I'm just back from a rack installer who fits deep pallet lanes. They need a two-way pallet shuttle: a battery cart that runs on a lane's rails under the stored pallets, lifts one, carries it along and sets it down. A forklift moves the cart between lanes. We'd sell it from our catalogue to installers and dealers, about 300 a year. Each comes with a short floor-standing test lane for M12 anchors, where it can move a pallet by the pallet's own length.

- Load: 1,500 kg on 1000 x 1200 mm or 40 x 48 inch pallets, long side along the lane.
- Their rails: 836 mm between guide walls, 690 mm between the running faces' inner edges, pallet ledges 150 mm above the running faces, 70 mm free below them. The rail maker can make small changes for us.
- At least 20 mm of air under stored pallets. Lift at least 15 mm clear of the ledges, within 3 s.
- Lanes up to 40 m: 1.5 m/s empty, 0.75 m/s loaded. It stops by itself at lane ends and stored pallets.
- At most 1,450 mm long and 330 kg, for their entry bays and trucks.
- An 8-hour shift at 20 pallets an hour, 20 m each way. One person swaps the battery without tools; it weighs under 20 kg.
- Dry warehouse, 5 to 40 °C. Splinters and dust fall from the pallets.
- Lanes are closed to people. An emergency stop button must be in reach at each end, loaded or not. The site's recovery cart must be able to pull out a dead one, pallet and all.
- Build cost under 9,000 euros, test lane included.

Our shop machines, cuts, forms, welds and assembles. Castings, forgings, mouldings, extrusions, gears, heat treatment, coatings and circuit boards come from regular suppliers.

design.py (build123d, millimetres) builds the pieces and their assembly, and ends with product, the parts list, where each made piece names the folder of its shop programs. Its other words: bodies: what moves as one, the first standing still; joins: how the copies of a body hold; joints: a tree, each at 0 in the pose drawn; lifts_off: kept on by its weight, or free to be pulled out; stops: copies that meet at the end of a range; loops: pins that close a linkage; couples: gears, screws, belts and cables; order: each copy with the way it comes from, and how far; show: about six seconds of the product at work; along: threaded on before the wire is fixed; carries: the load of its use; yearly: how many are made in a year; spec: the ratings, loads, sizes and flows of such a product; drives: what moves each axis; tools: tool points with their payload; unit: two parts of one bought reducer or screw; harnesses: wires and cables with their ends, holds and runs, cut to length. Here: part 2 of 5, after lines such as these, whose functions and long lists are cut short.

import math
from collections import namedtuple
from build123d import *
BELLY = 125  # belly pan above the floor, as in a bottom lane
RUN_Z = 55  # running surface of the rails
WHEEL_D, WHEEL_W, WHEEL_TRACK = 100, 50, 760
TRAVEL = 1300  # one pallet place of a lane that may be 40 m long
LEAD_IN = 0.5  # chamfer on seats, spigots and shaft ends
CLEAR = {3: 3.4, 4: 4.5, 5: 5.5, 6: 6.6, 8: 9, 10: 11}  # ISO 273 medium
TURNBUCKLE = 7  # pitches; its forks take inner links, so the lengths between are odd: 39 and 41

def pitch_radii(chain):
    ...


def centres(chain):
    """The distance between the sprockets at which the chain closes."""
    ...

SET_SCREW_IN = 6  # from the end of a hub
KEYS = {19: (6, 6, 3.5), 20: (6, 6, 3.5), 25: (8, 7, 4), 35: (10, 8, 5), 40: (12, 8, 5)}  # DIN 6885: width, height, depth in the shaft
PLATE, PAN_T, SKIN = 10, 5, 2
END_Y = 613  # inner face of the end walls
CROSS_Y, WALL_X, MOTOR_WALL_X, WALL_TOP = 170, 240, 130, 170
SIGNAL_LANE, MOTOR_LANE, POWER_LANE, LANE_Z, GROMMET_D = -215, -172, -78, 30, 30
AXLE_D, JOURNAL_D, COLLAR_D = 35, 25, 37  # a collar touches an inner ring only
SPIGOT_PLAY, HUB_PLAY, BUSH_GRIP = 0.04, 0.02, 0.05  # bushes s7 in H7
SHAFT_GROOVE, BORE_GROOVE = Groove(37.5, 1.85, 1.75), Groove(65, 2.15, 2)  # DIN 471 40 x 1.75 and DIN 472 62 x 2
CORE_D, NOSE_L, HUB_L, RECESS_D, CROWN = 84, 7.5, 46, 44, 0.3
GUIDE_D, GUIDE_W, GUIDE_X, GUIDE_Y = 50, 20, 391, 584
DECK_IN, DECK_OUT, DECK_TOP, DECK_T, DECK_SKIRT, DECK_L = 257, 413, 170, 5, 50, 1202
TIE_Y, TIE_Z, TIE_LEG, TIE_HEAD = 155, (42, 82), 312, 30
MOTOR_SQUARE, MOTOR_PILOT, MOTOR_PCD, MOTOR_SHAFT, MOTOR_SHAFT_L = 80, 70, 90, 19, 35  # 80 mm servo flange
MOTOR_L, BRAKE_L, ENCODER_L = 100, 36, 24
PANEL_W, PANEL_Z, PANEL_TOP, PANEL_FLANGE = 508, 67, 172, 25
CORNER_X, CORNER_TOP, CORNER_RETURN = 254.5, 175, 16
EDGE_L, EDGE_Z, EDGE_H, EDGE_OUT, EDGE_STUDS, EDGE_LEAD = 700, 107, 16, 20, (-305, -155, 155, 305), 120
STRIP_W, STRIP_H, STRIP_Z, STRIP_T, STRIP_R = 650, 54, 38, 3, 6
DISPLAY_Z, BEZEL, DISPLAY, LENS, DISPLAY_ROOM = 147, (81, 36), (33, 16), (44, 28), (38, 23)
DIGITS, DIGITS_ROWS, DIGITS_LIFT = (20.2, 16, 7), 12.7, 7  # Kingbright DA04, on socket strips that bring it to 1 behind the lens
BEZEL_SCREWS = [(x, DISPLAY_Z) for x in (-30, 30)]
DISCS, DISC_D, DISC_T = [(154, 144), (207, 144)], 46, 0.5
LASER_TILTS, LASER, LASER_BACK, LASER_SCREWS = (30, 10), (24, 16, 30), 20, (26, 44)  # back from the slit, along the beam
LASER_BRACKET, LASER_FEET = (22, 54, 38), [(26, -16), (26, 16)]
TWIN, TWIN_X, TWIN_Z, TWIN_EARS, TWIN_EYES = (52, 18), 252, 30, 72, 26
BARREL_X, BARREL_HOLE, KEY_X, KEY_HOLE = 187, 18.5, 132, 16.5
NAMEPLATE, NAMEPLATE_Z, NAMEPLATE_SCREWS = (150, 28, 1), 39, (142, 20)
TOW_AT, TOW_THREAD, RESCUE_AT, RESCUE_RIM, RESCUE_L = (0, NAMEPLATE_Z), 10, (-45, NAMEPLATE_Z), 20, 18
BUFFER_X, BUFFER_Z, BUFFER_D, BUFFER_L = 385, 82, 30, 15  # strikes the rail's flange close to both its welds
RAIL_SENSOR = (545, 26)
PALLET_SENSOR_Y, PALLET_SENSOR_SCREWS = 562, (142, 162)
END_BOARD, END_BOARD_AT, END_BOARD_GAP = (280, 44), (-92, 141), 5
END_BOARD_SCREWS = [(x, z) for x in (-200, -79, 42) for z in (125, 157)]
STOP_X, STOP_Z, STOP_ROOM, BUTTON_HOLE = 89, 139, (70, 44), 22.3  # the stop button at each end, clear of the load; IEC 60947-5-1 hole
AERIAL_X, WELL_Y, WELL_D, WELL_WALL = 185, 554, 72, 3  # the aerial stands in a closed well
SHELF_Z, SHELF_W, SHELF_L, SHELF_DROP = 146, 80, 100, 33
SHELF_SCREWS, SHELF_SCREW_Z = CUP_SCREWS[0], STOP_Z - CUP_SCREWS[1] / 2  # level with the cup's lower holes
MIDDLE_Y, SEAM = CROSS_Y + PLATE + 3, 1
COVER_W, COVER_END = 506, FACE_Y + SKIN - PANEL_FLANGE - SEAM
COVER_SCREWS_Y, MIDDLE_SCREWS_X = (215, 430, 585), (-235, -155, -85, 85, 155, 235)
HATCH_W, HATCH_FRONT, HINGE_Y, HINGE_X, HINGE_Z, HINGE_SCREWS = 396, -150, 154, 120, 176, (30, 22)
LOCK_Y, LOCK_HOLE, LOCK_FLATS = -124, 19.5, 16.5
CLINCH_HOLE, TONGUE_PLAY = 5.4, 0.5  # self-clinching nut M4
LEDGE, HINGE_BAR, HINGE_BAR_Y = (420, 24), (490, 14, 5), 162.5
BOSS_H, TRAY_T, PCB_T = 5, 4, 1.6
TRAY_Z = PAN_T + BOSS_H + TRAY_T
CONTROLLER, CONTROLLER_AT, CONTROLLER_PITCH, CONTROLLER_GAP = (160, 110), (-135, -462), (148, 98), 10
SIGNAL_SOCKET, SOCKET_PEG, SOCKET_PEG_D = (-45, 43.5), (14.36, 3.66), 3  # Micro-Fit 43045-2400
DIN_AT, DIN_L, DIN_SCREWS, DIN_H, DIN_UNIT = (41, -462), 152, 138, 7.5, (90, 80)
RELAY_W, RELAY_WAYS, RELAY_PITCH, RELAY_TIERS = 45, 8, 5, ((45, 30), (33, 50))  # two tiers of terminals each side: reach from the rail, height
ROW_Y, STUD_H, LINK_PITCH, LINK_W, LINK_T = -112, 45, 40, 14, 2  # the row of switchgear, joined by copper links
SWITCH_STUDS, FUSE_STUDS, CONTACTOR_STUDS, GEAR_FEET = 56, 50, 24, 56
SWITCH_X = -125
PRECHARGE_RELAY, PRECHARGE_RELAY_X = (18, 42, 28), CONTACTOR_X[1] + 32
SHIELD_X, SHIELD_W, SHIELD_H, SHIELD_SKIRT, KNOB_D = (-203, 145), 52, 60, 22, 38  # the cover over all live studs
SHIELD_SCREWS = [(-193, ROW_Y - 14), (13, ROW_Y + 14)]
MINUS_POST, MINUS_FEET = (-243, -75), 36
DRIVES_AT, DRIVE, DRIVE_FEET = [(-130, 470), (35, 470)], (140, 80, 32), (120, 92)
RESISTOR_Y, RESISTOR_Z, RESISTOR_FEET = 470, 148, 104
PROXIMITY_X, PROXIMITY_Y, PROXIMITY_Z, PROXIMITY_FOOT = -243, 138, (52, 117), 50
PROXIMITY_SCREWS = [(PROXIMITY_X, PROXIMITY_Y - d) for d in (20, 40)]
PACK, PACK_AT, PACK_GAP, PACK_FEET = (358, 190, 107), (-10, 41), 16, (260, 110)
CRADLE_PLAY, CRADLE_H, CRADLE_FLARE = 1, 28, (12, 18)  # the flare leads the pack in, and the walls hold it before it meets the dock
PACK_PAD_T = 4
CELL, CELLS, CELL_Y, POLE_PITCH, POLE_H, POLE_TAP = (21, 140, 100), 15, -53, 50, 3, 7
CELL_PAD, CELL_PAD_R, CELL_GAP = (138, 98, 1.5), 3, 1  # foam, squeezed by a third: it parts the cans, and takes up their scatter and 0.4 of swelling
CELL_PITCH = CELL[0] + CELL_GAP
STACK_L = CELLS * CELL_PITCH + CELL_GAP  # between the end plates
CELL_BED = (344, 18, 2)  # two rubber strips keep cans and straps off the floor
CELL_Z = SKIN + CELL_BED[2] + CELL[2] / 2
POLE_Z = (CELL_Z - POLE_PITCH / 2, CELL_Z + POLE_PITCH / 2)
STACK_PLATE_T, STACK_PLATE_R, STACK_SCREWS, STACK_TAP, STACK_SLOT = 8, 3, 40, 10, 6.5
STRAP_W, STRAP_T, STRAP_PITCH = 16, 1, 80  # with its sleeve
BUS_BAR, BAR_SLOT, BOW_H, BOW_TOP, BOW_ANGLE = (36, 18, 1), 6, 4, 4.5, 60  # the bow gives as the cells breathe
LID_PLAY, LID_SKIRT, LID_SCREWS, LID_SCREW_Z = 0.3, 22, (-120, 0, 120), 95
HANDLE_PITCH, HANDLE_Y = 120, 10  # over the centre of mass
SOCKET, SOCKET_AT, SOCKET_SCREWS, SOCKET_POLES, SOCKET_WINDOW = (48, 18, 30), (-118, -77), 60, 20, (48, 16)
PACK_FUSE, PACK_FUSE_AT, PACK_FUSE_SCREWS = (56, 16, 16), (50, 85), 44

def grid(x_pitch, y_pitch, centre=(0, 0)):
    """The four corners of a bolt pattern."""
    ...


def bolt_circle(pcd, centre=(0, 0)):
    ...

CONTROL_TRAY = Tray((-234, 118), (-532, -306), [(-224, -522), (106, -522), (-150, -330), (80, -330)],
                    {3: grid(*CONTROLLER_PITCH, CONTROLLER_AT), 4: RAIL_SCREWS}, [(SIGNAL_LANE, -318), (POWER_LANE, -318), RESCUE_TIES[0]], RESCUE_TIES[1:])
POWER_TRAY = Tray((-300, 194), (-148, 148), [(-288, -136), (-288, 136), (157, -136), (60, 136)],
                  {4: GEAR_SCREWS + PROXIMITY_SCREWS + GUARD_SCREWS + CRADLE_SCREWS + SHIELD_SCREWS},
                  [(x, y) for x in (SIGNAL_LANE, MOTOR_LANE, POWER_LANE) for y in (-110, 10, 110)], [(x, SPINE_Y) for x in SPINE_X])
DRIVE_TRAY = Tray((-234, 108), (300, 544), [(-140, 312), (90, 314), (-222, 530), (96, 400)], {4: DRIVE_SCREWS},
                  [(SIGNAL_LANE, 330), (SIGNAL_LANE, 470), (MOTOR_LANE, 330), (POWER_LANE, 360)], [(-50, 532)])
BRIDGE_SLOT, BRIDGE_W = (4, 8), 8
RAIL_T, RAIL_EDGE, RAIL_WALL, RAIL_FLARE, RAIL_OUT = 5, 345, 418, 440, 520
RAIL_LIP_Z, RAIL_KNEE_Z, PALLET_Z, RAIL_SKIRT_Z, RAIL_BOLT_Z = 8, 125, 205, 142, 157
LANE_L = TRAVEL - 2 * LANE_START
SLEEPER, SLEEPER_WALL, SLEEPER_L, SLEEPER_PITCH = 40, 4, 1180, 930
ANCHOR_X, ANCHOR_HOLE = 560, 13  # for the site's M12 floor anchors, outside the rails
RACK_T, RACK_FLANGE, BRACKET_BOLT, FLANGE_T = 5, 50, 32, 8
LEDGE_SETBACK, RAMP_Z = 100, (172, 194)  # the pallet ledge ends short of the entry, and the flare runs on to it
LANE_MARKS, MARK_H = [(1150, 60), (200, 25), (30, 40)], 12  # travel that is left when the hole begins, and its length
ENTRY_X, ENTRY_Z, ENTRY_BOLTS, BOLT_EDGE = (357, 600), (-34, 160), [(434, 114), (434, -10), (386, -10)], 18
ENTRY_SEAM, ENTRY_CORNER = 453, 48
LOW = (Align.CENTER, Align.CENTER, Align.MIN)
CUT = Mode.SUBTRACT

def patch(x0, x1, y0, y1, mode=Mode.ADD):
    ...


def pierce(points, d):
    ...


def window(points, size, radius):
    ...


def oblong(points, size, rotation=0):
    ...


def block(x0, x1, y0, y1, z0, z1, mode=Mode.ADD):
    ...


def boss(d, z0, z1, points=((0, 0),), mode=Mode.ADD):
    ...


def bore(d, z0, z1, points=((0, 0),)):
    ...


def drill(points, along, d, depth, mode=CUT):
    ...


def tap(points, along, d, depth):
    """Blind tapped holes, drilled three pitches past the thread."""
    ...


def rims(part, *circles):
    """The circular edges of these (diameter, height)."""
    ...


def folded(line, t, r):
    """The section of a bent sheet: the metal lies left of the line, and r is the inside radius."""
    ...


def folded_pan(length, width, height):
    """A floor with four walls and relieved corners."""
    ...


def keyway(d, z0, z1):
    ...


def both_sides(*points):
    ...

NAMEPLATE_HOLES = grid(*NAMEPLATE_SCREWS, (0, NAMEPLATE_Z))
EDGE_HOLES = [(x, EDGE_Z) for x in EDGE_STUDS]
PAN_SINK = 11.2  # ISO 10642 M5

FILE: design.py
def make_right_corner():
    with BuildPart() as corner:
        side = folded([(DECK_OUT, SKIN - CORNER_RETURN), (DECK_OUT, SKIN), (CORNER_X, SKIN)], SKIN, SKIN)
        top = folded([(CORNER_TOP, SKIN - CORNER_RETURN), (CORNER_TOP, SKIN), (PANEL_Z, SKIN)], SKIN, SKIN)
        extrude(Plane.XZ.offset(-PANEL_Z) * side, PANEL_Z + 2 * SKIN - CORNER_TOP)
        extrude(Plane.YZ.offset(CORNER_X) * top, DECK_OUT - 2 * SKIN - CORNER_X)
        bore(CLEAR[8], 0, SKIN, [(BUFFER_X, BUFFER_Z)])
        bore(CLEAR[5], 0, SKIN, EDGE_HOLES[3:])
    return corner.part


def make_left_corner():
    with BuildPart() as corner:
        add(make_right_corner())
        mirror(about=Plane.YZ, mode=Mode.REPLACE)
    return corner.part


def make_sensor_strip():
    with BuildPart() as strip:
        with BuildSketch():
            with Locations((0, STRIP_Z)):
                RectangleRounded(STRIP_W, STRIP_H, STRIP_R)
            oblong(both_sides((TWIN_X, TWIN_Z)), TWIN)
            pierce(both_sides((BARREL_X, STRIP_Z)), BARREL_HOLE)
            pierce([(KEY_X, STRIP_Z)], KEY_HOLE)
            pierce(NAMEPLATE_HOLES, CLEAR[3])
            pierce([TOW_AT], CLEAR[TOW_THREAD])
            pierce([RESCUE_AT], RESCUE_RIM + 1)
        extrude(amount=STRIP_T)
    return strip.part


def make_nameplate():
    with BuildPart() as plate:
        with BuildSketch():
            RectangleRounded(*NAMEPLATE[:2], 2)
            pierce(grid(*NAMEPLATE_SCREWS), CLEAR[3])
        extrude(amount=NAMEPLATE[2])
    return plate.part


def make_bezel():
    with BuildPart() as bezel:
        with BuildSketch():
            SlotOverall(*BEZEL)
            window([(0, 0)], DISPLAY, 1.5)
            pierce([(x, 0) for x, _ in BEZEL_SCREWS], CLEAR[3])
        extrude(amount=SKIN)
    return bezel.part


def make_display_lens():
    with BuildPart() as lens:
        with BuildSketch():
            RectangleRounded(*LENS, 2)
        extrude(amount=SKIN)
    return lens.part


def make_number_disc():
    with BuildPart() as disc:
        boss(DISC_D, 0, DISC_T)
    return disc.part


def make_aerial_shelf():
    with BuildPart() as shelf:
        extrude(Plane.YZ * folded([(SHELF_L, 0), (0, 0), (0, -SHELF_DROP)], TRAY_T, TRAY_T), SHELF_W / 2, both=True)
        bore(BUTTON_HOLE, -TRAY_T, 0, [(0, END_Y - WELL_Y)])
        drill([(s * SHELF_SCREWS / 2, 0, SHELF_SCREW_Z - SHELF_Z) for s in (-1, 1)], (0, 1, 0), CLEAR[5], TRAY_T)
    return shelf.part


def make_well_collar():
    """Shuts the well off from the electrics, between shelf and cover."""
    with BuildPart() as collar:
        boss(WELL_D + 2 * WELL_WALL, 0, WALL_TOP - SHELF_Z)
        bore(WELL_D, 0, WALL_TOP - SHELF_Z)
    return collar.part


def make_laser_bracket():
    """Holds the steep laser by one pair of holes and, turned over, the shallow one by the other."""
    (foot, width, leg), side, slit = LASER_BRACKET, LASER[0] / 2, Vector(0, 0, PLATE + SKIN / 2)
    steep, shallow = LASER_TILTS
    with BuildPart() as bracket:
        extrude(Plane.XZ * folded([(side + foot, 0), (side, 0), (side, -leg)], SKIN, SKIN), width / 2, both=True)
        bore(CLEAR[4], -SKIN, 0, LASER_FEET)
        drill([slit + Vector(side, 0, -back).rotate(Axis.X, tilt) for tilt in (-steep, shallow) for back in LASER_SCREWS], (1, 0, 0), CLEAR[3], SKIN)
    return bracket.part


END_BOARD_HOLES = [(END_BOARD_AT[0] - x, z - END_BOARD_AT[1]) for x, z in END_BOARD_SCREWS]  # its top faces into the cart


def make_end_board():
    with BuildPart() as board:
        with BuildSketch():
            RectangleRounded(*END_BOARD, 2)
            pierce(END_BOARD_HOLES, 3.2)
        extrude(amount=PCB_T)
    return board.part


# ================================================================ top covers
COVER_HOLES = both_sides(*[(WALL_X + PLATE / 2, -y) for y in COVER_SCREWS_Y]) + [(0, -COVER_SCREWS_Y[-1])]
MIDDLE_HOLES = [(x, s * (CROSS_Y + PLATE / 2)) for x in MIDDLE_SCREWS_X for s in (-1, 1)]
HINGE_HOLES = both_sides(*grid(*HINGE_SCREWS, (HINGE_X, HINGE_Y)))
FIXED_LEAF_HOLES, HATCH_LEAF_HOLES = [p for p in HINGE_HOLES if p[1] > HINGE_Y], [p for p in HINGE_HOLES if p[1] < HINGE_Y]


def end_cover_outline():
    patch(-COVER_W / 2, COVER_W / 2, -COVER_END, -MIDDLE_Y - SEAM)
    pierce(COVER_HOLES, CLEAR[5])
    oblong(both_sides((WALL_X - 5.5, -PALLET_SENSOR_Y)), (22, 10), 90)


def make_front_cover():
    with BuildPart() as cover:
        with BuildSketch():
            end_cover_outline()
            pierce([(AERIAL_X, -WELL_Y)], WELL_D)
        extrude(amount=SKIN)
    return cover.part


def make_rear_cover():
    """Closed, as pallets drop dirt on it: the drives and the resistor give their heat to the steel."""
    with BuildPart() as cover:
        with BuildSketch():
            end_cover_outline()
        extrude(amount=SKIN)
    return cover.part


def make_middle_cover():
    with BuildPart() as cover:
        with BuildSketch():
            Rectangle(COVER_W, 2 * MIDDLE_Y)
            window([(0, (HATCH_FRONT + HINGE_Y) / 2)], (HATCH_W + SEAM, HINGE_Y - HATCH_FRONT + SEAM), 7)
            pierce(MIDDLE_HOLES, CLEAR[5])
            pierce(FIXED_LEAF_HOLES, CLEAR[4])
        extrude(amount=SKIN)
    return cover.part


def make_hatch():
    with BuildPart() as hatch:
        with BuildSketch():
            with Locations((0, (HATCH_FRONT + HINGE_Y) / 2)):
                RectangleRounded(HATCH_W - SEAM, HINGE_Y - HATCH_FRONT - SEAM, 6)
            pierce(HATCH_LEAF_HOLES, CLINCH_HOLE)
        extrude(amount=SKIN)
        with BuildSketch():
            with Locations((0, LOCK_Y)):
                Circle(LOCK_HOLE / 2)
                Rectangle(LOCK_FLATS, LOCK_HOLE, mode=Mode.INTERSECT)
        extrude(amount=SKIN, mode=CUT)
    return hatch.part


def make_hinge_bar():
    """Stiffens the cover behind the hatch, and takes the hinges' screws."""
    with BuildPart() as bar:
        with BuildSketch():
            with Locations((0, HINGE_BAR_Y)):
                Rectangle(*HINGE_BAR[:2])
            pierce(FIXED_LEAF_HOLES, 4)
        extrude(amount=HINGE_BAR[2])
    return bar.part


def make_hatch_ledge():
    with BuildPart() as ledge:
        with BuildSketch():
            RectangleRounded(*LEDGE, 3)
        extrude(amount=SKIN)
    return ledge.part


# ================================================================ trays, brackets and battery
def tray(sizes):
    with BuildPart() as plate:
        with BuildSketch() as outline:
            patch(*sizes.x, *sizes.y)
            fillet(outline.vertices(), 6)
            pierce(sizes.bolts, CLEAR[4])
            for d, points in sizes.tapped.items():
                pierce(points, d)
            window([(x + s * (BRIDGE_W + BRIDGE_SLOT[0]) / 2, y) for x, y in sizes.bridges for s in (-1, 1)], BRIDGE_SLOT, 1)
            for x, y in sizes.cross_bridges:
                window([(x, y + s * (BRIDGE_W + BRIDGE_SLOT[0]) / 2) for s in (-1, 1)], BRIDGE_SLOT[::-1], 1)
        extrude(amount=TRAY_T)
    return plate.part


def make_control_tray():
    return tray(CONTROL_TRAY)


def make_power_tray():
    return tray(POWER_TRAY)


def make_drive_tray():
    return tray(DRIVE_TRAY)


def make_controller_board():
    with BuildPart() as board:
        with BuildSketch():
            RectangleRounded(*CONTROLLER, 2)
            pierce(grid(*CONTROLLER_PITCH), 3.2)
            pierce([(SIGNAL_SOCKET[0] + x, SIGNAL_SOCKET[1] + y) for x, y in both_sides(SOCKET_PEG)], SOCKET_PEG_D)
        extrude(amount=PCB_T)
    return board.part


def make_switch_bracket():
    with BuildPart() as bracket:
        section = folded([(-PROXIMITY_FOOT, 0), (0, 0), (0, PROXIMITY_Z[1] + 14 - TRAY_Z)], TRAY_T, TRAY_T)
        extrude(Plane.YZ * section, 11, both=True)
        bore(CLEAR[4], 0, TRAY_T, [(0, y - PROXIMITY_Y) for _, y in PROXIMITY_SCREWS])
        drill([(0, 0, z - TRAY_Z) for z in PROXIMITY_Z], (0, -1, 0), 12.5, TRAY_T)
    return bracket.part


def make_power_link():
    with BuildPart() as link:
        with BuildSketch():
            SlotCenterToCenter(LINK_PITCH, LINK_W)
            pierce(both_sides((LINK_PITCH / 2, 0)), CLEAR[6])
        extrude(amount=LINK_T)
    return link.part


def make_terminal_cover():
    """Only the isolator's knob comes through it."""
    half = SHIELD_W / 2
    with BuildPart() as cover:
        section = folded([(half, -SHIELD_SKIRT), (half, SKIN), (-half, SKIN), (-half, -SHIELD_SKIRT)], SKIN, SKIN)
        extrude(Plane.YZ.offset(SHIELD_X[0]) * section, SHIELD_X[1] - SHIELD_X[0])
        bore(KNOB_D + 2, 0, SKIN, [(SWITCH_X, 0)])
        bore(CLEAR[4], 0, SKIN, [(x, y - ROW_Y) for x, y in SHIELD_SCREWS])
    return cover.part


def dock_window(t):
    with BuildSketch(mode=Mode.PRIVATE) as opening:
        with Locations(SOCKET_AT):
            RectangleRounded(*SOCKET_WINDOW, 2)
    extrude(opening.sketch, t, mode=CUT)


def make_battery_cradle():
    (out, up), (x, y) = CRADLE_FLARE, [size / 2 + SKIN + CRADLE_PLAY for size in PACK[:2]]
    with BuildPart() as cradle:
        for plane, half, along in ((Plane.XZ, x, y), (Plane.YZ, y, x)):
            line = [(-half - out, CRADLE_H + up), (-half, CRADLE_H), (-half, 0), (half, 0), (half, CRADLE_H), (half + out, CRADLE_H + up)]
            extrude(plane * folded(line, SKIN, SKIN), along - 2 * SKIN, both=True)
        bore(CLEAR[4], 0, SKIN, grid(*PACK_FEET))
        dock_window(SKIN)
    return cradle.part


def make_battery_mat():
    with BuildPart() as mat:
        with BuildSketch():
            RectangleRounded(PACK[0] - 10, PACK[1] - 10, 5)
            pierce(grid(*PACK_FEET), 14)
        extrude(amount=PACK_PAD_T)
        dock_window(PACK_PAD_T)
    return mat.part


SOCKET_HOLES = [(SOCKET_AT[0] + s * SOCKET_SCREWS / 2, SOCKET_AT[1]) for s in (-1, 1)]
PACK_FUSE_HOLES = [(PACK_FUSE_AT[0] + s * PACK_FUSE_SCREWS / 2, PACK_FUSE_AT[1]) for s in (-1, 1)]
STACK_HOLES = grid(STACK_L + STACK_PLATE_T, STACK_SCREWS, (0, CELL_Z))


def make_battery_case():
    length, width, height = PACK
    with BuildPart() as case:
        folded_pan(length, width, height)
        dock_window(SKIN)
        bore(3, 0, SKIN, SOCKET_HOLES)
        drill([(x, -width / 2, LID_SCREW_Z) for x in LID_SCREWS], (0, 1, 0), CLINCH_HOLE, width)
        drill([(x, -width / 2, z) for x, z in PACK_FUSE_HOLES], (0, 1, 0), CLEAR[3], SKIN)
        with BuildSketch(Plane.XZ.offset(-width / 2)):
            with Locations(*STACK_HOLES):
                SlotOverall(STACK_SLOT, CLEAR[4])
        extrude(amount=SKIN, mode=CUT)
    return case.part


def make_battery_lid():
    half, top = PACK[1] / 2 + LID_PLAY + SKIN, PACK[2] + 2 * SKIN
    with BuildPart() as lid:
        extrude(Plane.YZ * folded([(half, top - LID_SKIRT), (half, top), (-half, top), (-half, top - LID_SKIRT)], SKIN, SKIN), PACK[0] / 2, both=True)
        drill([(x, -half, LID_SCREW_Z) for x in LID_SCREWS], (0, 1, 0), CLEAR[4], 2 * half)
        bore(CLEAR[5], top - SKIN, top, both_sides((HANDLE_PITCH / 2, HANDLE_Y)))
    return lid.part


def make_bus_bar():
    length, width, t = BUS_BAR
    half = [(BOW_TOP / 2, BOW_H), (BOW_TOP / 2 + BOW_H / math.tan(math.radians(BOW_ANGLE)), 0), (length / 2, 0)]
    with BuildPart() as bar:
        extrude(Plane.XZ * folded([(-x, z) for x, z in half[::-1]] + half, t, t), width / 2, both=True)
        with BuildSketch():
            with Locations(*both_sides((CELL_PITCH / 2, 0))):
                SlotOverall(BAR_SLOT, CLEAR[4])
        extrude(amount=t, mode=CUT)
    return bar.part


def make_cell_pad():
    with BuildPart() as pad:
        with BuildSketch():
            RectangleRounded(*CELL_PAD[:2], CELL_PAD_R)
        extrude(amount=CELL_PAD[2])
    return pad.part


def make_cell_bed():
    with BuildPart() as strip:
        with BuildSketch():
            RectangleRounded(*CELL_BED[:2], 2)
        extrude(amount=CELL_BED[2])
    return strip.part


STACK_PLATE_HOLES = [(0, s * STACK_SCREWS / 2, 0) for s in (-1, 1)]


def make_stack_plate():
    """Spreads the straps' pull over the last cell. Its back end is screwed to the case."""
    with BuildPart() as plate:
        with BuildSketch():
            RectangleRounded(STACK_PLATE_T, CELL[2], STACK_PLATE_R)
        extrude(amount=PACK[1] / 2 - SKIN - CELL_Y)
        tap(STACK_PLATE_HOLES, (0, 0, 1), 4, STACK_TAP)
    return plate.part


# ================================================================ the lane that the shuttle works on
BRACKET_BOLTS_Y = [k * SLEEPER_PITCH + BRACKET_BOLT - SLEEPER / 4 for k in (-1, 0, 1)]


def make_rail():
    """Both rails are alike: the marks of one lie at the far end of the lane, those of the other at its entry."""
    line = [(RAIL_OUT, RAIL_SKIRT_Z), (RAIL_OUT, PALLET_Z), (RAIL_FLARE, PALLET_Z), (RAIL_WALL, RAIL_KNEE_Z),
            (RAIL_WALL, RUN_Z), (RAIL_EDGE, RUN_Z), (RAIL_EDGE, RAIL_LIP_Z)]
    rise = Vector(RAIL_FLARE - RAIL_WALL, 0, PALLET_Z - RAIL_KNEE_Z).normalized()
    flare = Plane((RAIL_WALL, 0, RAIL_KNEE_Z), (0, 1, 0), (rise.Z, 0, -rise.X))
    end, ledge, (low, high) = LANE_L / 2, LANE_L / 2 - LEDGE_SETBACK, [(z - RAIL_KNEE_Z) / rise.Z for z in RAMP_Z]
    with BuildPart() as rail:
        extrude(Plane.XZ * folded(line, RAIL_T, 1.5 * RAIL_T), end, both=True)
        drill([(RAIL_OUT, y, RAIL_BOLT_Z) for y in BRACKET_BOLTS_Y], (-1, 0, 0), CLEAR[8], RAIL_T)
        for s in (-1, 1):
            block(RAIL_OUT - 3 * RAIL_T, RAIL_OUT, s * ledge, s * end, RAIL_SKIRT_Z, PALLET_Z, CUT)
        with BuildSketch(flare):
            Polygon((ledge, high), (end, low), (end, PALLET_Z), (ledge, PALLET_Z), align=None)
            mirror(about=Plane.YZ)
        extrude(amount=RAIL_OUT - RAIL_WALL, both=True, mode=CUT)
        with BuildSketch(Plane.YZ.offset(RAIL_EDGE)):
            for left, length in LANE_MARKS:
                with Locations((TRAVEL / 2 + RAIL_SENSOR[0] - left + length / 2, RAIL_SENSOR[1])):
                    SlotOverall(length, MARK_H)
        extrude(amount=RAIL_T, mode=CUT)
    return rail.part


def make_rail_bracket():
    out, top = RAIL_OUT - RAIL_T, PALLET_Z - 2.5 * RAIL_T
    with BuildPart() as bracket:
        extrude(Plane.XY.offset(SLEEPER - BELLY) * folded([(RAIL_EDGE + 2.5 * RAIL_T, 0), (out, 0), (out, RACK_FLANGE)], RACK_T, RACK_T), top + BELLY - SLEEPER)
        block(RAIL_EDGE, RAIL_FLARE + 5, 0, RACK_T, RUN_Z - RAIL_T, top, CUT)
        drill([(out, BRACKET_BOLT, RAIL_BOLT_Z)], (-1, 0, 0), CLEAR[8], RACK_T)
    return bracket.part


def make_sleeper():
    with BuildPart() as tube:
        with BuildSketch(Plane.YZ):
            RectangleRounded(SLEEPER, SLEEPER, 2 * SLEEPER_WALL)
            window([(0, 0)], (SLEEPER - 2 * SLEEPER_WALL,) * 2, SLEEPER_WALL)
        extrude(amount=SLEEPER_L / 2, both=True)
        bore(ANCHOR_HOLE, -SLEEPER / 2, SLEEPER / 2, both_sides((ANCHOR_X, 0)))
    return tube.part


def make_rail_flange():
    """The end stop: welded across the end of the rail, to its running face and its wall."""
    x, z = ENTRY_BOLTS[1]
    with BuildPart() as flange:
        with BuildSketch() as outline:
            patch(ENTRY_X[0], x + BOLT_EDGE, z - BOLT_EDGE, ENTRY_Z[1])
            fillet(outline.vertices(), 3)
            pierce(ENTRY_BOLTS, CLEAR[8])
        extrude(amount=FLANGE_T)
    return flange.part


def make_entry_plate():
    with BuildPart() as plate:
        with BuildSketch() as outline:
            patch(*ENTRY_X, *ENTRY_Z)
            chamfer(outline.vertices().group_by(Axis.X)[-1].sort_by(Axis.Y)[-1], ENTRY_CORNER)
            fillet(outline.vertices(), 3)
            pierce(ENTRY_BOLTS, CLEAR[8])
        extrude(amount=RACK_T)
    return plate.part


def make_stop_plate():
    """Lies on the entry plate, and backs the end stop."""
    with BuildPart() as plate:
        with BuildSketch() as outline:
            patch(ENTRY_X[0], ENTRY_SEAM, *ENTRY_Z)
            fillet(outline.vertices(), 3)
            pierce(ENTRY_BOLTS, CLEAR[8])
        extrude(amount=RACK_T)
    return plate.part


# ================================================================ bought parts: fasteners
HEX = {3: (5.5, 2.4), 4: (7, 3.2), 5: (8, 4.7), 6: (10, 5.2), 8: (13, 6.8), 10: (16, 8.4)}  # ISO 4032: across flats, height


def hexagon(flats, z0, z1, mode=Mode.ADD):
    with BuildSketch(Plane.XY.offset(z0), mode=Mode.PRIVATE) as outline:
        RegularPolygon(flats / 2, 6, major_radius=False)
    extrude(outline.sketch, z1 - z0, mode=mode)


def make_cap_screw(d, length):
    head, key = {5: (8.5, 4), 6: (10, 5), 8: (13, 6), 10: (16, 8)}[d]
    with BuildPart() as screw:
        boss(d, -length, 0)
        boss(head, 0, d)
        hexagon(key, d / 2, d, CUT)
    return screw.part


def make_button_screw(d, length):
    head, key = {3: (5.7, 2), 4: (7.6, 2.5), 5: (9.5, 3), 8: (14, 5)}[d]
    with BuildPart() as screw:
        with BuildSketch(Plane.XZ):
            with BuildLine():
                Polyline((0.4 * d, 0.55 * d), (0, 0.55 * d), (0, -length), (d / 2, -length), (d / 2, 0), (head / 2, 0), (head / 2, 0.08 * d))
                RadiusArc((0.4 * d, 0.55 * d), (head / 2, 0.08 * d), 0.8 * d)
            make_face()
        revolve(axis=Axis.Z)
        hexagon(key, 0.2 * d, d, CUT)
    return screw.part


def make_pan_screw():
    with BuildPart() as screw:
        with BuildSketch(Plane.XZ):
            Polygon((0, 0), (0, -12), (2.5, -12), (2.5, 2.5 - PAN_SINK / 2), (PAN_SINK / 2, 0), align=None)
        revolve(axis=Axis.Z)
        hexagon(3, -2, 0, CUT)
    return screw.part


def make_hex_bolt(d, length):
    with BuildPart() as bolt:
        boss(d, -length, 0)
        hexagon(HEX[d][0], 0, {8: 5.3, 10: 6.4}[d])
    return bolt.part


def make_set_screw(d, length):
    with BuildPart() as screw:
        boss(d, -length, 0)
        hexagon(d / 2, -d / 2, 0, CUT)
    return screw.part


def make_lock_nut(d):
    height = {3: 4, 5: 6.2, 6: 7, 8: 9.2, 10: 11.4}[d]
    with BuildPart() as nut:
        hexagon(HEX[d][0], 0, HEX[d][1])
        boss(0.9 * HEX[d][0], 0, height)
        bore(d, 0, height)
    return nut.part


def make_clinch_nut():
    with BuildPart() as nut:
        boss(7.9, 0, 2)
        boss(CLINCH_HOLE, -0.9, 0)
        bore(4, -0.9, 2)
    return nut.part


def make_clinch_stud(d, length):
    """Its head is pressed flush into the sheet."""
    with BuildPart() as stud:
        boss(d, 0, length)
    return stud.part


def make_nut(d, flats=None, height=None):
    with BuildPart() as nut:
        hexagon(flats or HEX[d][0], 0, height or HEX[d][1])
        bore(d, 0, height or HEX[d][1])
    return nut.part


def make_ring(inside, outside, height):
    with BuildPart() as ring:
        boss(outside, 0, height)
        bore(inside, 0, height)
    return ring.part


def make_flanged_pin(d, length, head, thick):
    """A weld stud."""
    with BuildPart() as pin:
        boss(head, 0, thick)
        boss(d, 0, length)
    return pin.part


def make_standoff(d, height, stud):
    with BuildPart() as standoff:
        hexagon(HEX[d][0], 0, height)
        boss(d, -stud, 0)
        bore(d, max(0.8, height - 10), height)
    return standoff.part


def make_key(d, length):
    with BuildPart() as key:
        with BuildSketch(Plane((0, d / 2 - KEYS[d][2], 0), (0, 0, 1), (0, 1, 0))):
            SlotOverall(length, KEYS[d][0])
        extrude(amount=KEYS[d][1])
    return key.part


def make_circlip():
    root = SHAFT_GROOVE.d / 2
    with BuildPart() as clip:
        with BuildSketch():
            with Locations((0, -0.9)):
                Circle(root + 3.5)
            patch(-8, 8, 0, root + 5)
            pierce([(0, 0)], SHAFT_GROOVE.d)
            patch(-3, 3, 0, SHAFT_GROOVE.d, CUT)
            pierce(both_sides((5.5, root + 2.5)), 2.5)
        extrude(amount=SHAFT_GROOVE.ring)
    return clip.part


def make_bore_circlip():
    root = BORE_GROOVE.d / 2
    with BuildPart() as clip:
        with BuildSketch():
            Circle(root)
            pierce([(0, 1.1)], 2 * (root - 4.4))
            patch(-9, 9, root - 8, root - 3)
            patch(-4, 4, 0, root, CUT)
            pierce(both_sides((6.5, root - 5.5)), 2.5)
        extrude(amount=-BORE_GROOVE.ring)
    return clip.part


def make_cap_nut():
    with BuildPart() as nut:
        boss(18, 0, 4)
        hexagon(13, 0, 16)
        bore(6, 0, 12)
    return nut.part


# ================================================================ bought parts: bearings, wheels, chains and gearmotors
def rolling_parts(bearing, play=0, mode=Mode.ADD):
    for share, z in ((0.32, 0), (0.7, bearing.width / 4 - play / 2)):
        boss(bearing.bore + share * (bearing.d - bearing.bore) + play, z, bearing.width - z, mode=mode)


def make_inner_ring(bearing):
    with BuildPart() as ring:
        rolling_parts(bearing)
        bore(bearing.bore, 0, bearing.width)
    return ring.part


def make_outer_ring(bearing, inset=0):
    with BuildPart() as ring:
        boss(bearing.d, inset, bearing.width - inset)
        chamfer(ring.edges().filter_by(GeomType.CIRCLE), 1)
        rolling_parts(bearing, 0.1, CUT)
        for z in (inset, bearing.width - inset):  # the seals lie a little deep
            bore(bearing.d - 0.3 * (bearing.d - bearing.bore), z - 0.5, z + 0.5)
    return ring.part


def make_wheel_core():
    with BuildPart() as core:
        boss(COLLAR_D, 0, NOSE_L)
        boss(CORE_D, NOSE_L, NOSE_L + WHEEL_W)
        bore(JOURNAL_D, 0, HUB_L)
        bore(RECESS_D, HUB_L, NOSE_L + WHEEL_W)
        chamfer(rims(core, (JOURNAL_D, 0), (RECESS_D, NOSE_L + WHEEL_W)), LEAD_IN)
        keyway(JOURNAL_D, 0, HUB_L)
    return core.part


def make_wheel_tread():
    with BuildPart() as tread:
        with BuildSketch(Plane.XZ) as section:
            half, edge = WHEEL_W / 2, WHEEL_D / 2 - CROWN
            Polygon((CORE_D / 2, -half), (edge, -half), (WHEEL_D / 2, 0), (edge, half), (CORE_D / 2, half), align=None)
            fillet(section.vertices().group_by(Axis.X)[1], 3)
        revolve(axis=Axis.Z)
    return tread.part


def make_guide_stud():
    with BuildPart() as stud:
        boss(10, 0, PLATE + 14)
        boss(22, -2, 0)
        boss(17, -GUIDE_W - 2, -2)
        hexagon(6, -GUIDE_W - 2, -GUIDE_W + 3, CUT)
    return stud.part


def make_guide_roller():
    with BuildPart() as roller:
        boss(GUIDE_D, -GUIDE_W - 2.1, -2.1)
        fillet(roller.edges().filter_by(GeomType.CIRCLE), 3)
        bore(17.1, -GUIDE_W - 3, 0)
    return roller.part


def chain_pins(chain):
    """The pins step by one pitch, clockwise from the top of the first sprocket; the second lies along +x."""
    (r1, r2), (n1, n2), span = pitch_radii(chain), chain.teeth, centres(chain)
    a = math.asin((r1 - r2) / span)
    run, wrap, pins = span * math.cos(a) / chain.pitch, n2 * (0.5 - a / math.pi), []
    for s in range(chain.links):
        if s < run:
            pins.append(Vector(r1 * math.sin(a), r1 * math.cos(a)) + Vector(math.cos(a), -math.sin(a)) * s * chain.pitch)
        elif s < run + wrap:
            pins.append(Vector(span, 0) + Vector(0, r2).rotate(Axis.Z, -math.degrees(a) - (s - run) * 360 / n2))
        elif s < 2 * run + wrap:
            pins.append(Vector(span + r2 * math.sin(a), -r2 * math.cos(a)) - Vector(math.cos(a), math.sin(a)) * (s - run - wrap) * chain.pitch)
        else:
            pins.append(Vector(0, -r1).rotate(Axis.Z, math.degrees(a) - (s - 2 * run - wrap) * 360 / n1))
    return pins


def link_places(chain):
    pins = chain_pins(chain)
    return [Location((p + q) / 2, (0, 0, math.degrees(math.atan2(q.Y - p.Y, q.X - p.X)))) for p, q in zip(pins, pins[1:] + pins[:1])]

def link_plate(chain, z0, z1):
    with BuildSketch(Plane.XY.offset(z0), mode=Mode.PRIVATE) as plate:
        SlotCenterToCenter(chain.pitch, chain.height)
        pierce([(0, s * (0.4 * chain.height + chain.pitch / 2)) for s in (-1, 1)], chain.pitch)
    extrude(plate.sketch, z1 - z0)


def inner_link(chain):
    with BuildPart() as link:
        link_plate(chain, -chain.over / 2, -chain.inner / 2)
        link_plate(chain, chain.inner / 2, chain.over / 2)
        boss(chain.roller, -chain.inner / 2, chain.inner / 2, both_sides((chain.pitch / 2, 0)))
        bore(chain.pin + 0.08, -chain.over, chain.over, both_sides((chain.pitch / 2, 0)))
    return link.part.solid()


def outer_link(chain):
    inside = chain.rows[-1] + chain.over / 2 + 0.05
    outside = inside + 0.9 * (chain.over - chain.inner) / 2
    with BuildPart() as link:
        link_plate(chain, -outside, -inside)
        link_plate(chain, inside, outside)
        if len(chain.rows) > 1:
            middle = chain.rows[-1] - chain.over / 2 - 0.05
            link_plate(chain, -middle, middle)
        boss(chain.pin, -outside - 1.2, outside + 1.2, both_sides((chain.pitch / 2, 0)))
    return link.part.solid()


def turnbuckle(chain):
    """Left and right hand M10, with a lock nut and a fork at each end."""
    half, inside = TURNBUCKLE * chain.pitch / 2, chain.over / 2 + 0.05
    with BuildPart() as link:
        with BuildSketch():
            SlotCenterToCenter(2 * half, chain.height)
            Rectangle(2 * (half - chain.pitch), 2 * chain.height, mode=CUT)
        extrude(amount=inside + 3, both=True)
        for s in (-1, 1):
            block(s * (half - 10), s * (half + 10), -10, 10, -inside, inside, CUT)
        boss(chain.pin, -inside, inside, both_sides((half, 0)))
        drill([(chain.pitch - half, 0, 0)], (1, 0, 0), 10, 2 * (half - chain.pitch), Mode.ADD)
        for start, length, turn in ((-30, 5, 30), (-25, 50, 0), (25, 5, 30)):
            with BuildSketch(Plane.YZ.offset(start)):
                RegularPolygon(8, 6, major_radius=False, rotation=turn)
            extrude(amount=length)
    return link.part.solid()


def make_chain(chain):
    inner, outer, places = inner_link(chain), outer_link(chain), link_places(chain)
    links = [turnbuckle(chain).moved(places[first + TURNBUCKLE // 2]) for first in chain.turnbuckles]
    for k, place in enumerate(places):
        if not any(first <= k < first + TURNBUCKLE for first in chain.turnbuckles):
            links += [outer.moved(place)] if k % 2 else [inner.moved(place * Pos(Z=z)) for z in chain.rows]
    return Part(Compound(links).wrapped)


def hub_end(chain, hub):
    return hub.side * (hub.length - chain.rows[-1] - chain.tooth / 2)


def make_sprocket(chain, which, hub, slope=0):
    """ISO 606 teeth, finish-bored, with the keyway and a set screw toward +y."""
    teeth, pitch_r, axis = chain.teeth[which], pitch_radii(chain)[which], Vector(which * centres(chain), 0)
    pin = min(chain_pins(chain), key=lambda p: (1 - 2 * which) * p.X) - axis
    seat, tip_r, half, thin = 0.505 * chain.roller, pitch_r + 0.2 * chain.pitch, chain.tooth / 2, 0.13 * chain.pitch
    spread = math.radians(70 - 45 / teeth)
    root = Vector(pitch_r - seat * math.cos(spread), seat * math.sin(spread))
    tip = root + Vector(math.sin(spread - 0.15), math.cos(spread - 0.15)) * 0.45 * chain.pitch
    with BuildPart() as sprocket:
        with BuildSketch(Plane.XZ):
            with Locations(*[(0, z) for z in chain.rows]):
                Polygon((0, -half), (tip_r - chain.pitch / 2, -half), (tip_r, thin - half), (tip_r, half - thin), (tip_r - chain.pitch / 2, half), (0, half), align=None)
        revolve(axis=Axis.Z)
        with BuildSketch(mode=Mode.PRIVATE) as gap:
            with BuildLine():
                ThreePointArc(root, (pitch_r - seat, 0), (root.X, -root.Y))
                Polyline((root.X, -root.Y), (tip.X, -tip.Y), tip, root)
            make_face()
        with BuildSketch():
            with PolarLocations(0, teeth, math.degrees(math.atan2(pin.Y, pin.X)) + slope):
                add(gap.sketch)
        extrude(amount=hub.length, both=True, mode=CUT)
        boss(hub.d, hub_end(chain, hub) - hub.side * hub.length, hub_end(chain, hub))
        bore(hub.bore, -hub.length, hub.length)
        keyway(hub.bore, -hub.length, hub.length)
        drill([(0, 0, hub_end(chain, hub) - hub.side * SET_SCREW_IN)], (0, 1, 0), 6, hub.d / 2)
    return sprocket.part


def make_gearbox_case(box):
    with BuildPart() as case:
        boss(box.d, MOTOR_SHAFT_L - box.length, 0)
        chamfer(case.edges().filter_by(GeomType.CIRCLE), 1)
        with BuildSketch(Plane.XY.offset(-box.length)):
            RectangleRounded(MOTOR_SQUARE, MOTOR_SQUARE, 6)
        extrude(amount=MOTOR_SHAFT_L)
        boss(box.pilot - SPIGOT_PLAY, 0, 3)
        bore(box.shaft + 0.1, -box.length, 3)
        bore(box.d - 20, MOTOR_SHAFT_L + 5 - box.length, -24)  # ring gear
        bore(34.1, -box.length, -24)
        bore(MOTOR_PILOT, -box.length, 3.5 - box.length)
        bore(box.screw, -2 * box.screw, 0, bolt_circle(box.pcd))
        bore(5, -box.length, 12 - box.length, bolt_circle(MOTOR_PCD))
    return case.part


def make_gearbox_carrier(box):
    with BuildPart() as carrier:
        boss(box.shaft, -25, box.shaft_l)
        boss(box.d - 22, MOTOR_SHAFT_L + 6 - box.length, -24.1)
        bore(16, -box.length, -30)
        with Locations((0, 0, box.shaft_l / 2 + 2)):
            add(make_key(box.shaft, box.shaft_l - 10))
    return carrier.part


def make_gearbox_sun(box):
    with BuildPart() as sun:
        boss(34, 5 - box.length, MOTOR_SHAFT_L + 5 - box.length)  # keyed hub
        boss(15, MOTOR_SHAFT_L - box.length, -30.1)  # bears on a thrust pad in the carrier
        bore(MOTOR_SHAFT, -box.length, MOTOR_SHAFT_L - box.length)
        keyway(MOTOR_SHAFT, -box.length, MOTOR_SHAFT_L - box.length)
    return sun.part


def motor_body(z0, z1):
    with BuildSketch(Plane.XY.offset(z0), mode=Mode.PRIVATE) as section:
        Rectangle(MOTOR_SQUARE, MOTOR_SQUARE)
        window(grid(MOTOR_SQUARE, MOTOR_SQUARE), (28, 28), 6)
    extrude(section.sketch, z1 - z0)


def make_motor_stator():
    with BuildPart() as stator:
        with BuildSketch():
            RectangleRounded(MOTOR_SQUARE, MOTOR_SQUARE, 6)
            pierce(bolt_circle(MOTOR_PCD), CLEAR[5])
        extrude(amount=-8)
        motor_body(-MOTOR_L, -8)
        boss(MOTOR_PILOT - SPIGOT_PLAY, 0, 3)
        bore(MOTOR_SHAFT + 0.1, -MOTOR_L, 3)
        bore(43, 14 - MOTOR_L, -16)
    return stator.part


def make_motor_rotor():
    with BuildPart() as rotor:
        boss(MOTOR_SHAFT, -MOTOR_L, MOTOR_SHAFT_L)
        with Locations((0, 0, MOTOR_SHAFT_L - 14)):
            add(make_key(MOTOR_SHAFT, 25))
        boss(42, 14.1 - MOTOR_L, -16.1)
        boss(12, -MOTOR_L - BRAKE_L - 10, -MOTOR_L)
        boss(54, -MOTOR_L - 12, -MOTOR_L - 7)  # brake disc
        boss(36, -MOTOR_L - BRAKE_L - 11, -MOTOR_L - BRAKE_L - 10)  # code disc
    return rotor.part


BRAKE_OUTLET, POWER_OUTLET, ENCODER_OUTLET = MOTOR_L + 6, MOTOR_L + BRAKE_L - 12, MOTOR_L + BRAKE_L + 11  # behind the motor's face
OUTLET_R, OUTLET_L = MOTOR_SQUARE / 2 + 7, 28


def make_motor_brake():
    with BuildPart() as brake:
        motor_body(-MOTOR_L - BRAKE_L, -MOTOR_L)
        block(-OUTLET_L / 2, OUTLET_L / 2, 0, OUTLET_R + 7, -POWER_OUTLET - 11, -BRAKE_OUTLET + 5)
        bore(13, -MOTOR_L - BRAKE_L, -MOTOR_L)
        bore(56, -MOTOR_L - 12.2, -MOTOR_L - 6.8)
    return brake.part


def make_motor_encoder():
    front = -MOTOR_L - BRAKE_L
    with BuildPart() as encoder:
        boss(74, front - ENCODER_L, front)
        fillet(encoder.edges().sort_by(Axis.Z)[0], 4)
        block(-OUTLET_L / 2, OUTLET_L / 2, 0, OUTLET_R + 6, -ENCODER_OUTLET - 7, -ENCODER_OUTLET + 7)
        bore(44, front - 14, front)
    return encoder.part


# ================================================================ bought parts: sensors and fittings; z = 0 is the panel's face
def make_edge_profile():
    with BuildPart() as edge:
        with BuildSketch(Plane.YZ) as section:
            patch(-EDGE_H / 2, EDGE_H / 2, 0, EDGE_OUT)
            fillet(section.vertices().group_by(Axis.Y)[-1], 7)
            patch(-5, 5, 0, 3, CUT)
            oblong([(0, 11)], (12, 10), 90)  # switching chamber
        extrude(amount=EDGE_L / 2, both=True)
    return edge.part


def make_edge_carrier():
    with BuildPart() as carrier:
        block(-EDGE_L / 2, EDGE_L / 2, -5, 5, 0, 3)
        boss(5, -19, 0, [(x, 0) for x in EDGE_STUDS])
    return carrier.part


def make_buffer():
    with BuildPart() as buffer:
        boss(BUFFER_D, 0, BUFFER_L)
        fillet(buffer.edges().sort_by(Axis.Z)[-1], 4)
        boss(8, -12, 0)
    return buffer.part


def make_panel_barrel(rim_d, rim_h, d, length, eye):
    """The threaded body of a lamp, sensor or key switch, with a seat for its lens or plug."""
    with BuildPart() as barrel:
        boss(rim_d, 0, rim_h)
        chamfer(barrel.edges().sort_by(Axis.Z)[-1], 0.6 * rim_h)
        boss(d, -length, 0)
        bore(eye, -8, rim_h)
    return barrel.part


def make_lens(d, height, depth=8):
    with BuildPart() as lens:
        boss(d, -depth, height)
        fillet(lens.edges().sort_by(Axis.Z)[-1], height / 2)
    return lens.part


def make_display():
    """Two upright digits side by side, 10 high; z = 0 is the board. Its pins aren't drawn"""
    width, height, thick = DIGITS
    with BuildPart() as display:
        block(-width / 2, width / 2, -height / 2, height / 2, DIGITS_LIFT, DIGITS_LIFT + thick)
        with GridLocations(0, DIGITS_ROWS, 1, 2):
            Box(width, 2.5, DIGITS_LIFT, align=LOW)
        with BuildSketch(Plane.XY.offset(DIGITS_LIFT + thick)):
            with GridLocations(width / 2, 0, 2, 1):
                with GridLocations(0, 4.6, 1, 3):
                    Rectangle(3.4, 1)
                with GridLocations(4.8, 4.6, 2, 2):
                    Rectangle(1, 3.4)
        extrude(amount=-0.3, mode=CUT)
    return display.part


def make_key_plug():
    with BuildPart() as plug:
        boss(12, -8, 3)
        block(-0.8, 0.8, -4, 4, -6, 3, CUT)
    return plug.part


def make_rescue_socket():
    """It ends under the face of the sensor strip."""
    with BuildPart() as socket:
        boss(RESCUE_RIM, 0, STRIP_T - 0.5)
        boss(16, -RESCUE_L, 0)
        bore(12, -7, STRIP_T)
        boss(8, -7, 1)
        bore(1.2, -5, 1, bolt_circle(5))
    return socket.part


def make_twin_sensor():
    with BuildPart() as sensor:
        block(-28, 28, -12, 12, -20, 0)
        block(-TWIN_EARS / 2 - 5, TWIN_EARS / 2 + 5, -6, 6, -3, 0)
        with BuildSketch():
            SlotOverall(TWIN[0] - 0.6, TWIN[1] - 0.6)
        extrude(amount=PLATE + STRIP_T - 1)
        bore(CLEAR[4], -3, 0, both_sides((TWIN_EARS / 2, 0)))
        bore(10, PLATE + STRIP_T - 9, PLATE + STRIP_T, both_sides((TWIN_EYES / 2, 0)))
    return sensor.part


def make_twin_eyes():
    with BuildPart() as eyes:
        with Locations(*[(s * TWIN_EYES / 2, 0, PLATE + STRIP_T - 1) for s in (-1, 1)]):
            add(make_lens(10, 1.5))
    return eyes.part


def make_gap_laser():
    """Its beam runs along z, and passes the slit at the origin."""
    width, height, length = LASER
    with BuildPart() as sensor:
        with BuildSketch(Plane.XY.offset(-LASER_BACK)):
            RectangleRounded(width, height, 2)
        extrude(amount=-length)
        for s in (-1, 1):
            drill([(s * width / 2, 0, -back) for back in LASER_SCREWS], (-s, 0, 0), 3, 8)
    return sensor.part


def make_pallet_sensor():
    low, high = PALLET_SENSOR_SCREWS
    with BuildPart() as sensor:
        with BuildSketch():
            with Locations((0, (low + high) / 2)):
                RectangleRounded(20, high - low + 14, 2)
            pierce([(0, low), (0, high)], CLEAR[3])
        extrude(amount=11)
    return sensor.part


def make_proximity_switch():
    with BuildPart() as switch:
        boss(12, -25, TIE_Y - PROXIMITY_Y - 2)
    return switch.part


def make_stop_head():
    with BuildPart() as head:
        boss(40, 17, 31)
        fillet(head.edges().sort_by(Axis.Z)[-1], 7)
        boss(29, 0, 17)
        boss(22, -14, 0)
    return head.part


def make_stop_contacts():
    with BuildPart() as contacts:
        boss(34, -TRAY_T - 14, -TRAY_T)
        block(-15, 15, -15, 15, -TRAY_T - 40, -TRAY_T - 14)
        bore(22, -TRAY_T - 13, 0)
    return contacts.part


def make_aerial():
    with BuildPart() as aerial:
        boss(42, 0, 30)
        fillet(aerial.edges().sort_by(Axis.Z)[-1], 10)
        boss(22, -14, 0)
    return aerial.part


HATCH_OPEN = 181.1  # it lies back, with its lock on the rear cover
KNUCKLE_R = HINGE_Z - PANEL_TOP


def hinge_leaf(side, knuckles):
    block(-22, 22, side * (KNUCKLE_R + 0.2), side * 17, -KNUCKLE_R, 1.5 - KNUCKLE_R)
    bore(CLEAR[4], -KNUCKLE_R, 0, both_sides((HINGE_SCREWS[0] / 2, side * HINGE_SCREWS[1] / 2)))
    for x0, x1 in knuckles:
        drill([(x0, 0, 0)], (1, 0, 0), 2 * KNUCKLE_R, x1 - x0, Mode.ADD)
        block(x0, x1, side, side * (KNUCKLE_R + 1), -KNUCKLE_R, 1.5 - KNUCKLE_R)


def make_hinge_base():
    with BuildPart() as leaf:
        hinge_leaf(1, [(-22, -10.1), (10.1, 22)])
        drill([(-22, 0, 0)], (1, 0, 0), 5, 44, Mode.ADD)
    return leaf.part


def make_hinge_flap():
    with BuildPart() as leaf:
        hinge_leaf(-1, [(-10, 10)])
        drill([(-10, 0, 0)], (1, 0, 0), 5.04, 20)
    return leaf.part


def make_lock_barrel():
    with BuildPart() as barrel:
        boss(19, -12, 0)
        block(-8, 8, -10, 10, -12, 0, Mode.INTERSECT)
        boss(25, 0, 2.5)
        chamfer(barrel.edges().sort_by(Axis.Z)[-1], 1.5)
        bore(12.1, -12, 2.5)
    return barrel.part


def make_lock_plug():
    with BuildPart() as plug:
        boss(12, -12.1, 2.5)
        block(-3.5, 3.5, -3.5, 3.5, -15, -12)
        block(-0.8, 0.8, -4, 4, -4, 2.5, CUT)
    return plug.part


def make_lock_tongue():
    with BuildPart() as tongue:
        extrude(Plane.YZ * folded([(9, -12.1), (-19, -12.1), (-19, -2 * SKIN - TONGUE_PLAY), (-34, -2 * SKIN - TONGUE_PLAY)], 2, 1), 8, both=True)
        block(-3.5, 3.5, -3.5, 3.5, -15, -12, CUT)
    return tongue.part


# ================================================================ bought parts: electrics; z = 0 is the tray
def make_grommet():
    with BuildPart() as grommet:
        boss(GROMMET_D, 0, PLATE)
        boss(GROMMET_D + 5, -2, 0)
        boss(GROMMET_D + 5, PLATE, PLATE + 2)
        bore(GROMMET_D - 5, -2, PLATE + 2)
    return grommet.part


def make_tie_mount():
    with BuildPart() as mount:
        block(-10, 10, -10, 10, 0, 2)
        block(-5, 5, -4, 4, 2, 6)
        block(-3, 3, -4, 4, 2, 4.5, CUT)
    return mount.part


def make_din_rail():
    """EN 60715, 35 x 7.5."""
    with BuildPart() as rail:
        line = [(-17.5, DIN_H - 1), (-13.5, DIN_H - 1), (-13.5, 0), (13.5, 0), (13.5, DIN_H - 1), (17.5, DIN_H - 1)]
        extrude(Plane.YZ * folded(line, 1, 0.5), DIN_L / 2, both=True)
        bore(CLEAR[4], 0, 1, both_sides((DIN_SCREWS / 2, 0)))
    return rail.part


def din_foot(width):
    """It snaps behind the rail's lips."""
    block(-width, width, -17.6, 17.6, DIN_H - 1, DIN_H, CUT)
    block(-width, width, -16.9, 16.9, 0, DIN_H, CUT)


def make_din_unit(width):
    length, height = DIN_UNIT
    with BuildPart() as unit:
        block(-width / 2, width / 2, -length / 2, length / 2, 4, height - 20)
        block(-width / 2, width / 2, -22, 22, height - 20, height)
        din_foot(width)
    return unit.part


def make_safety_relay():
    """Each of its 32 terminals has a mouth for the wire, and a screw above it."""
    ways = [(k - (RELAY_WAYS - 1) / 2) * RELAY_PITCH for k in range(RELAY_WAYS)]
    with BuildPart() as relay:
        block(-RELAY_W / 2, RELAY_W / 2, -22, 22, 4, DIN_UNIT[1])
        for reach, z in RELAY_TIERS:
            block(-RELAY_W / 2, RELAY_W / 2, -reach, reach, 4, z + 10)
            for s in (-1, 1):
                drill([(x, s * reach, z) for x in ways], (0, -s, 0), 3, 8)
                bore(3.5, z + 6, z + 10, [(x, s * (reach - 5)) for x in ways])
        din_foot(RELAY_W)
    return relay.part


def gear_base(studs, d=6):
    """Foot, body and terminal studs of a piece of switchgear."""
    block(-8, 8, -GEAR_FEET / 2 - 5, GEAR_FEET / 2 + 5, 0, 4)
    block(-studs / 2 - 9, studs / 2 + 9, -21, 21, 0, STUD_H)
    boss(d, STUD_H, STUD_H + 11, both_sides((studs / 2, 0)))
    bore(CLEAR[4], 0, 4, [(0, s * GEAR_FEET / 2) for s in (-1, 1)])


def knob_spindle(mode):
    boss(10, STUD_H + 20, STUD_H + 30, mode=mode)
    boss(16, STUD_H + 16, STUD_H + 20, mode=mode)


def make_main_switch():
    with BuildPart() as switch:
        gear_base(SWITCH_STUDS)
        boss(KNOB_D, STUD_H, STUD_H + 30)
        knob_spindle(CUT)
    return switch.part


def make_switch_knob():
    with BuildPart() as knob:
        boss(KNOB_D, STUD_H + 30, STUD_H + 36)
        block(-5, 5, -18, 18, STUD_H + 36, STUD_H + 52)
        fillet(knob.edges().group_by(Axis.Z)[-1], 3)
        knob_spindle(Mode.ADD)
    return knob.part


def make_fuse_block():
    with BuildPart() as fuses:
        gear_base(FUSE_STUDS)
        block(-14, 14, -8, 8, STUD_H, STUD_H + 12)
        block(-10, 10, 12, 17, STUD_H, STUD_H + 12)
    return fuses.part


def make_contactor():
    with BuildPart() as contactor:
        gear_base(CONTACTOR_STUDS)
        block(-1, 1, -18, 18, STUD_H, STUD_H + 13)
    return contactor.part


def make_precharge_resistor():
    with BuildPart() as resistor:
        block(-8, 8, -GEAR_FEET / 2 - 5, GEAR_FEET / 2 + 5, 0, 4)
        block(-8, 8, -22, 22, 0, 16)
        bore(CLEAR[4], 0, 4, [(0, s * GEAR_FEET / 2) for s in (-1, 1)])
    return resistor.part


def make_precharge_relay():
    width, length, height = PRECHARGE_RELAY
    with BuildPart() as relay:
        block(-8, 8, -GEAR_FEET / 2 - 5, GEAR_FEET / 2 + 5, 0, 4)
        block(-width / 2, width / 2, -length / 2, length / 2, 0, height)
        bore(CLEAR[4], 0, 4, [(0, s * GEAR_FEET / 2) for s in (-1, 1)])
    return relay.part


def make_minus_post():
    with BuildPart() as post:
        block(-10, 10, -MINUS_FEET / 2 - 5, MINUS_FEET / 2 + 5, 0, 4)
        boss(20, 0, STUD_H)
        boss(6, STUD_H, STUD_H + 11)
        bore(CLEAR[4], 0, 4, [(0, s * MINUS_FEET / 2) for s in (-1, 1)])
    return post.part


def make_servo_drive():
    length, width, height = DRIVE
    with BuildPart() as drive:
        block(-length / 2, length / 2, -width / 2, width / 2, 0, height)
        fillet(drive.edges().filter_by(Axis.Z), 3)
        block(-length / 2, length / 2, -DRIVE_FEET[1] / 2 - 5, DRIVE_FEET[1] / 2 + 5, 0, 4)
        bore(CLEAR[4], 0, 4, grid(*DRIVE_FEET))
        with Locations((0, width / 2 - 12, height)):
            with GridLocations(8, 0, 15, 1):
                Box(4, 24, 12, mode=CUT)
    return drive.part


def make_resistor():
    with BuildPart() as resistor:
        block(-45, 45, -15, 15, 0, 20)
        block(-RESISTOR_FEET / 2 - 5, RESISTOR_FEET / 2 + 5, -15, 15, 0, 3)
        bore(CLEAR[4], 0, 3, both_sides((RESISTOR_FEET / 2, 0)))
    return resistor.part


def make_cell():
    thick, length, height = CELL
    with BuildPart() as cell:
        block(-thick / 2, thick / 2, 0, length, CELL_Z - height / 2, CELL_Z + height / 2)
        fillet(cell.edges().filter_by(Axis.Y), 2)
        drill([(0, 0, z) for z in POLE_Z], (0, -1, 0), 11, POLE_H, Mode.ADD)
        drill([(0, -POLE_H, z) for z in POLE_Z], (0, 1, 0), 4, POLE_TAP)
    return cell.part


def make_stack_strap():
    length, height = STACK_L + 2 * STACK_PLATE_T, CELL[2]
    with BuildPart() as strap:
        with BuildSketch():
            RectangleRounded(length + 2 * STRAP_T, height + 2 * STRAP_T, STACK_PLATE_R + STRAP_T)
            window([(0, 0)], (length, height), STACK_PLATE_R)
        extrude(amount=STRAP_W / 2, both=True)
    return strap.part


def make_pole_screw():
    with BuildPart() as screw:
        with Locations((0, 0, 1)):
            add(make_button_screw(4, 8))
        boss(9, 0, 1)  # its captive washer
    return screw.part


CELL_X = [(k - CELLS // 2) * CELL_PITCH for k in range(CELLS)]
BAR_AT = [(x + CELL_PITCH / 2, POLE_Z[1 - k % 2]) for k, x in enumerate(CELL_X[:-1])]
END_POLES = [(CELL_X[0], POLE_Z[0]), (CELL_X[-1], POLE_Z[1])]
PLAIN_POLES = [(x + CELL_PITCH / 2, z) for x, z in BAR_AT]
SENSED_POLES = [(x - CELL_PITCH / 2, z) for x, z in BAR_AT] + END_POLES
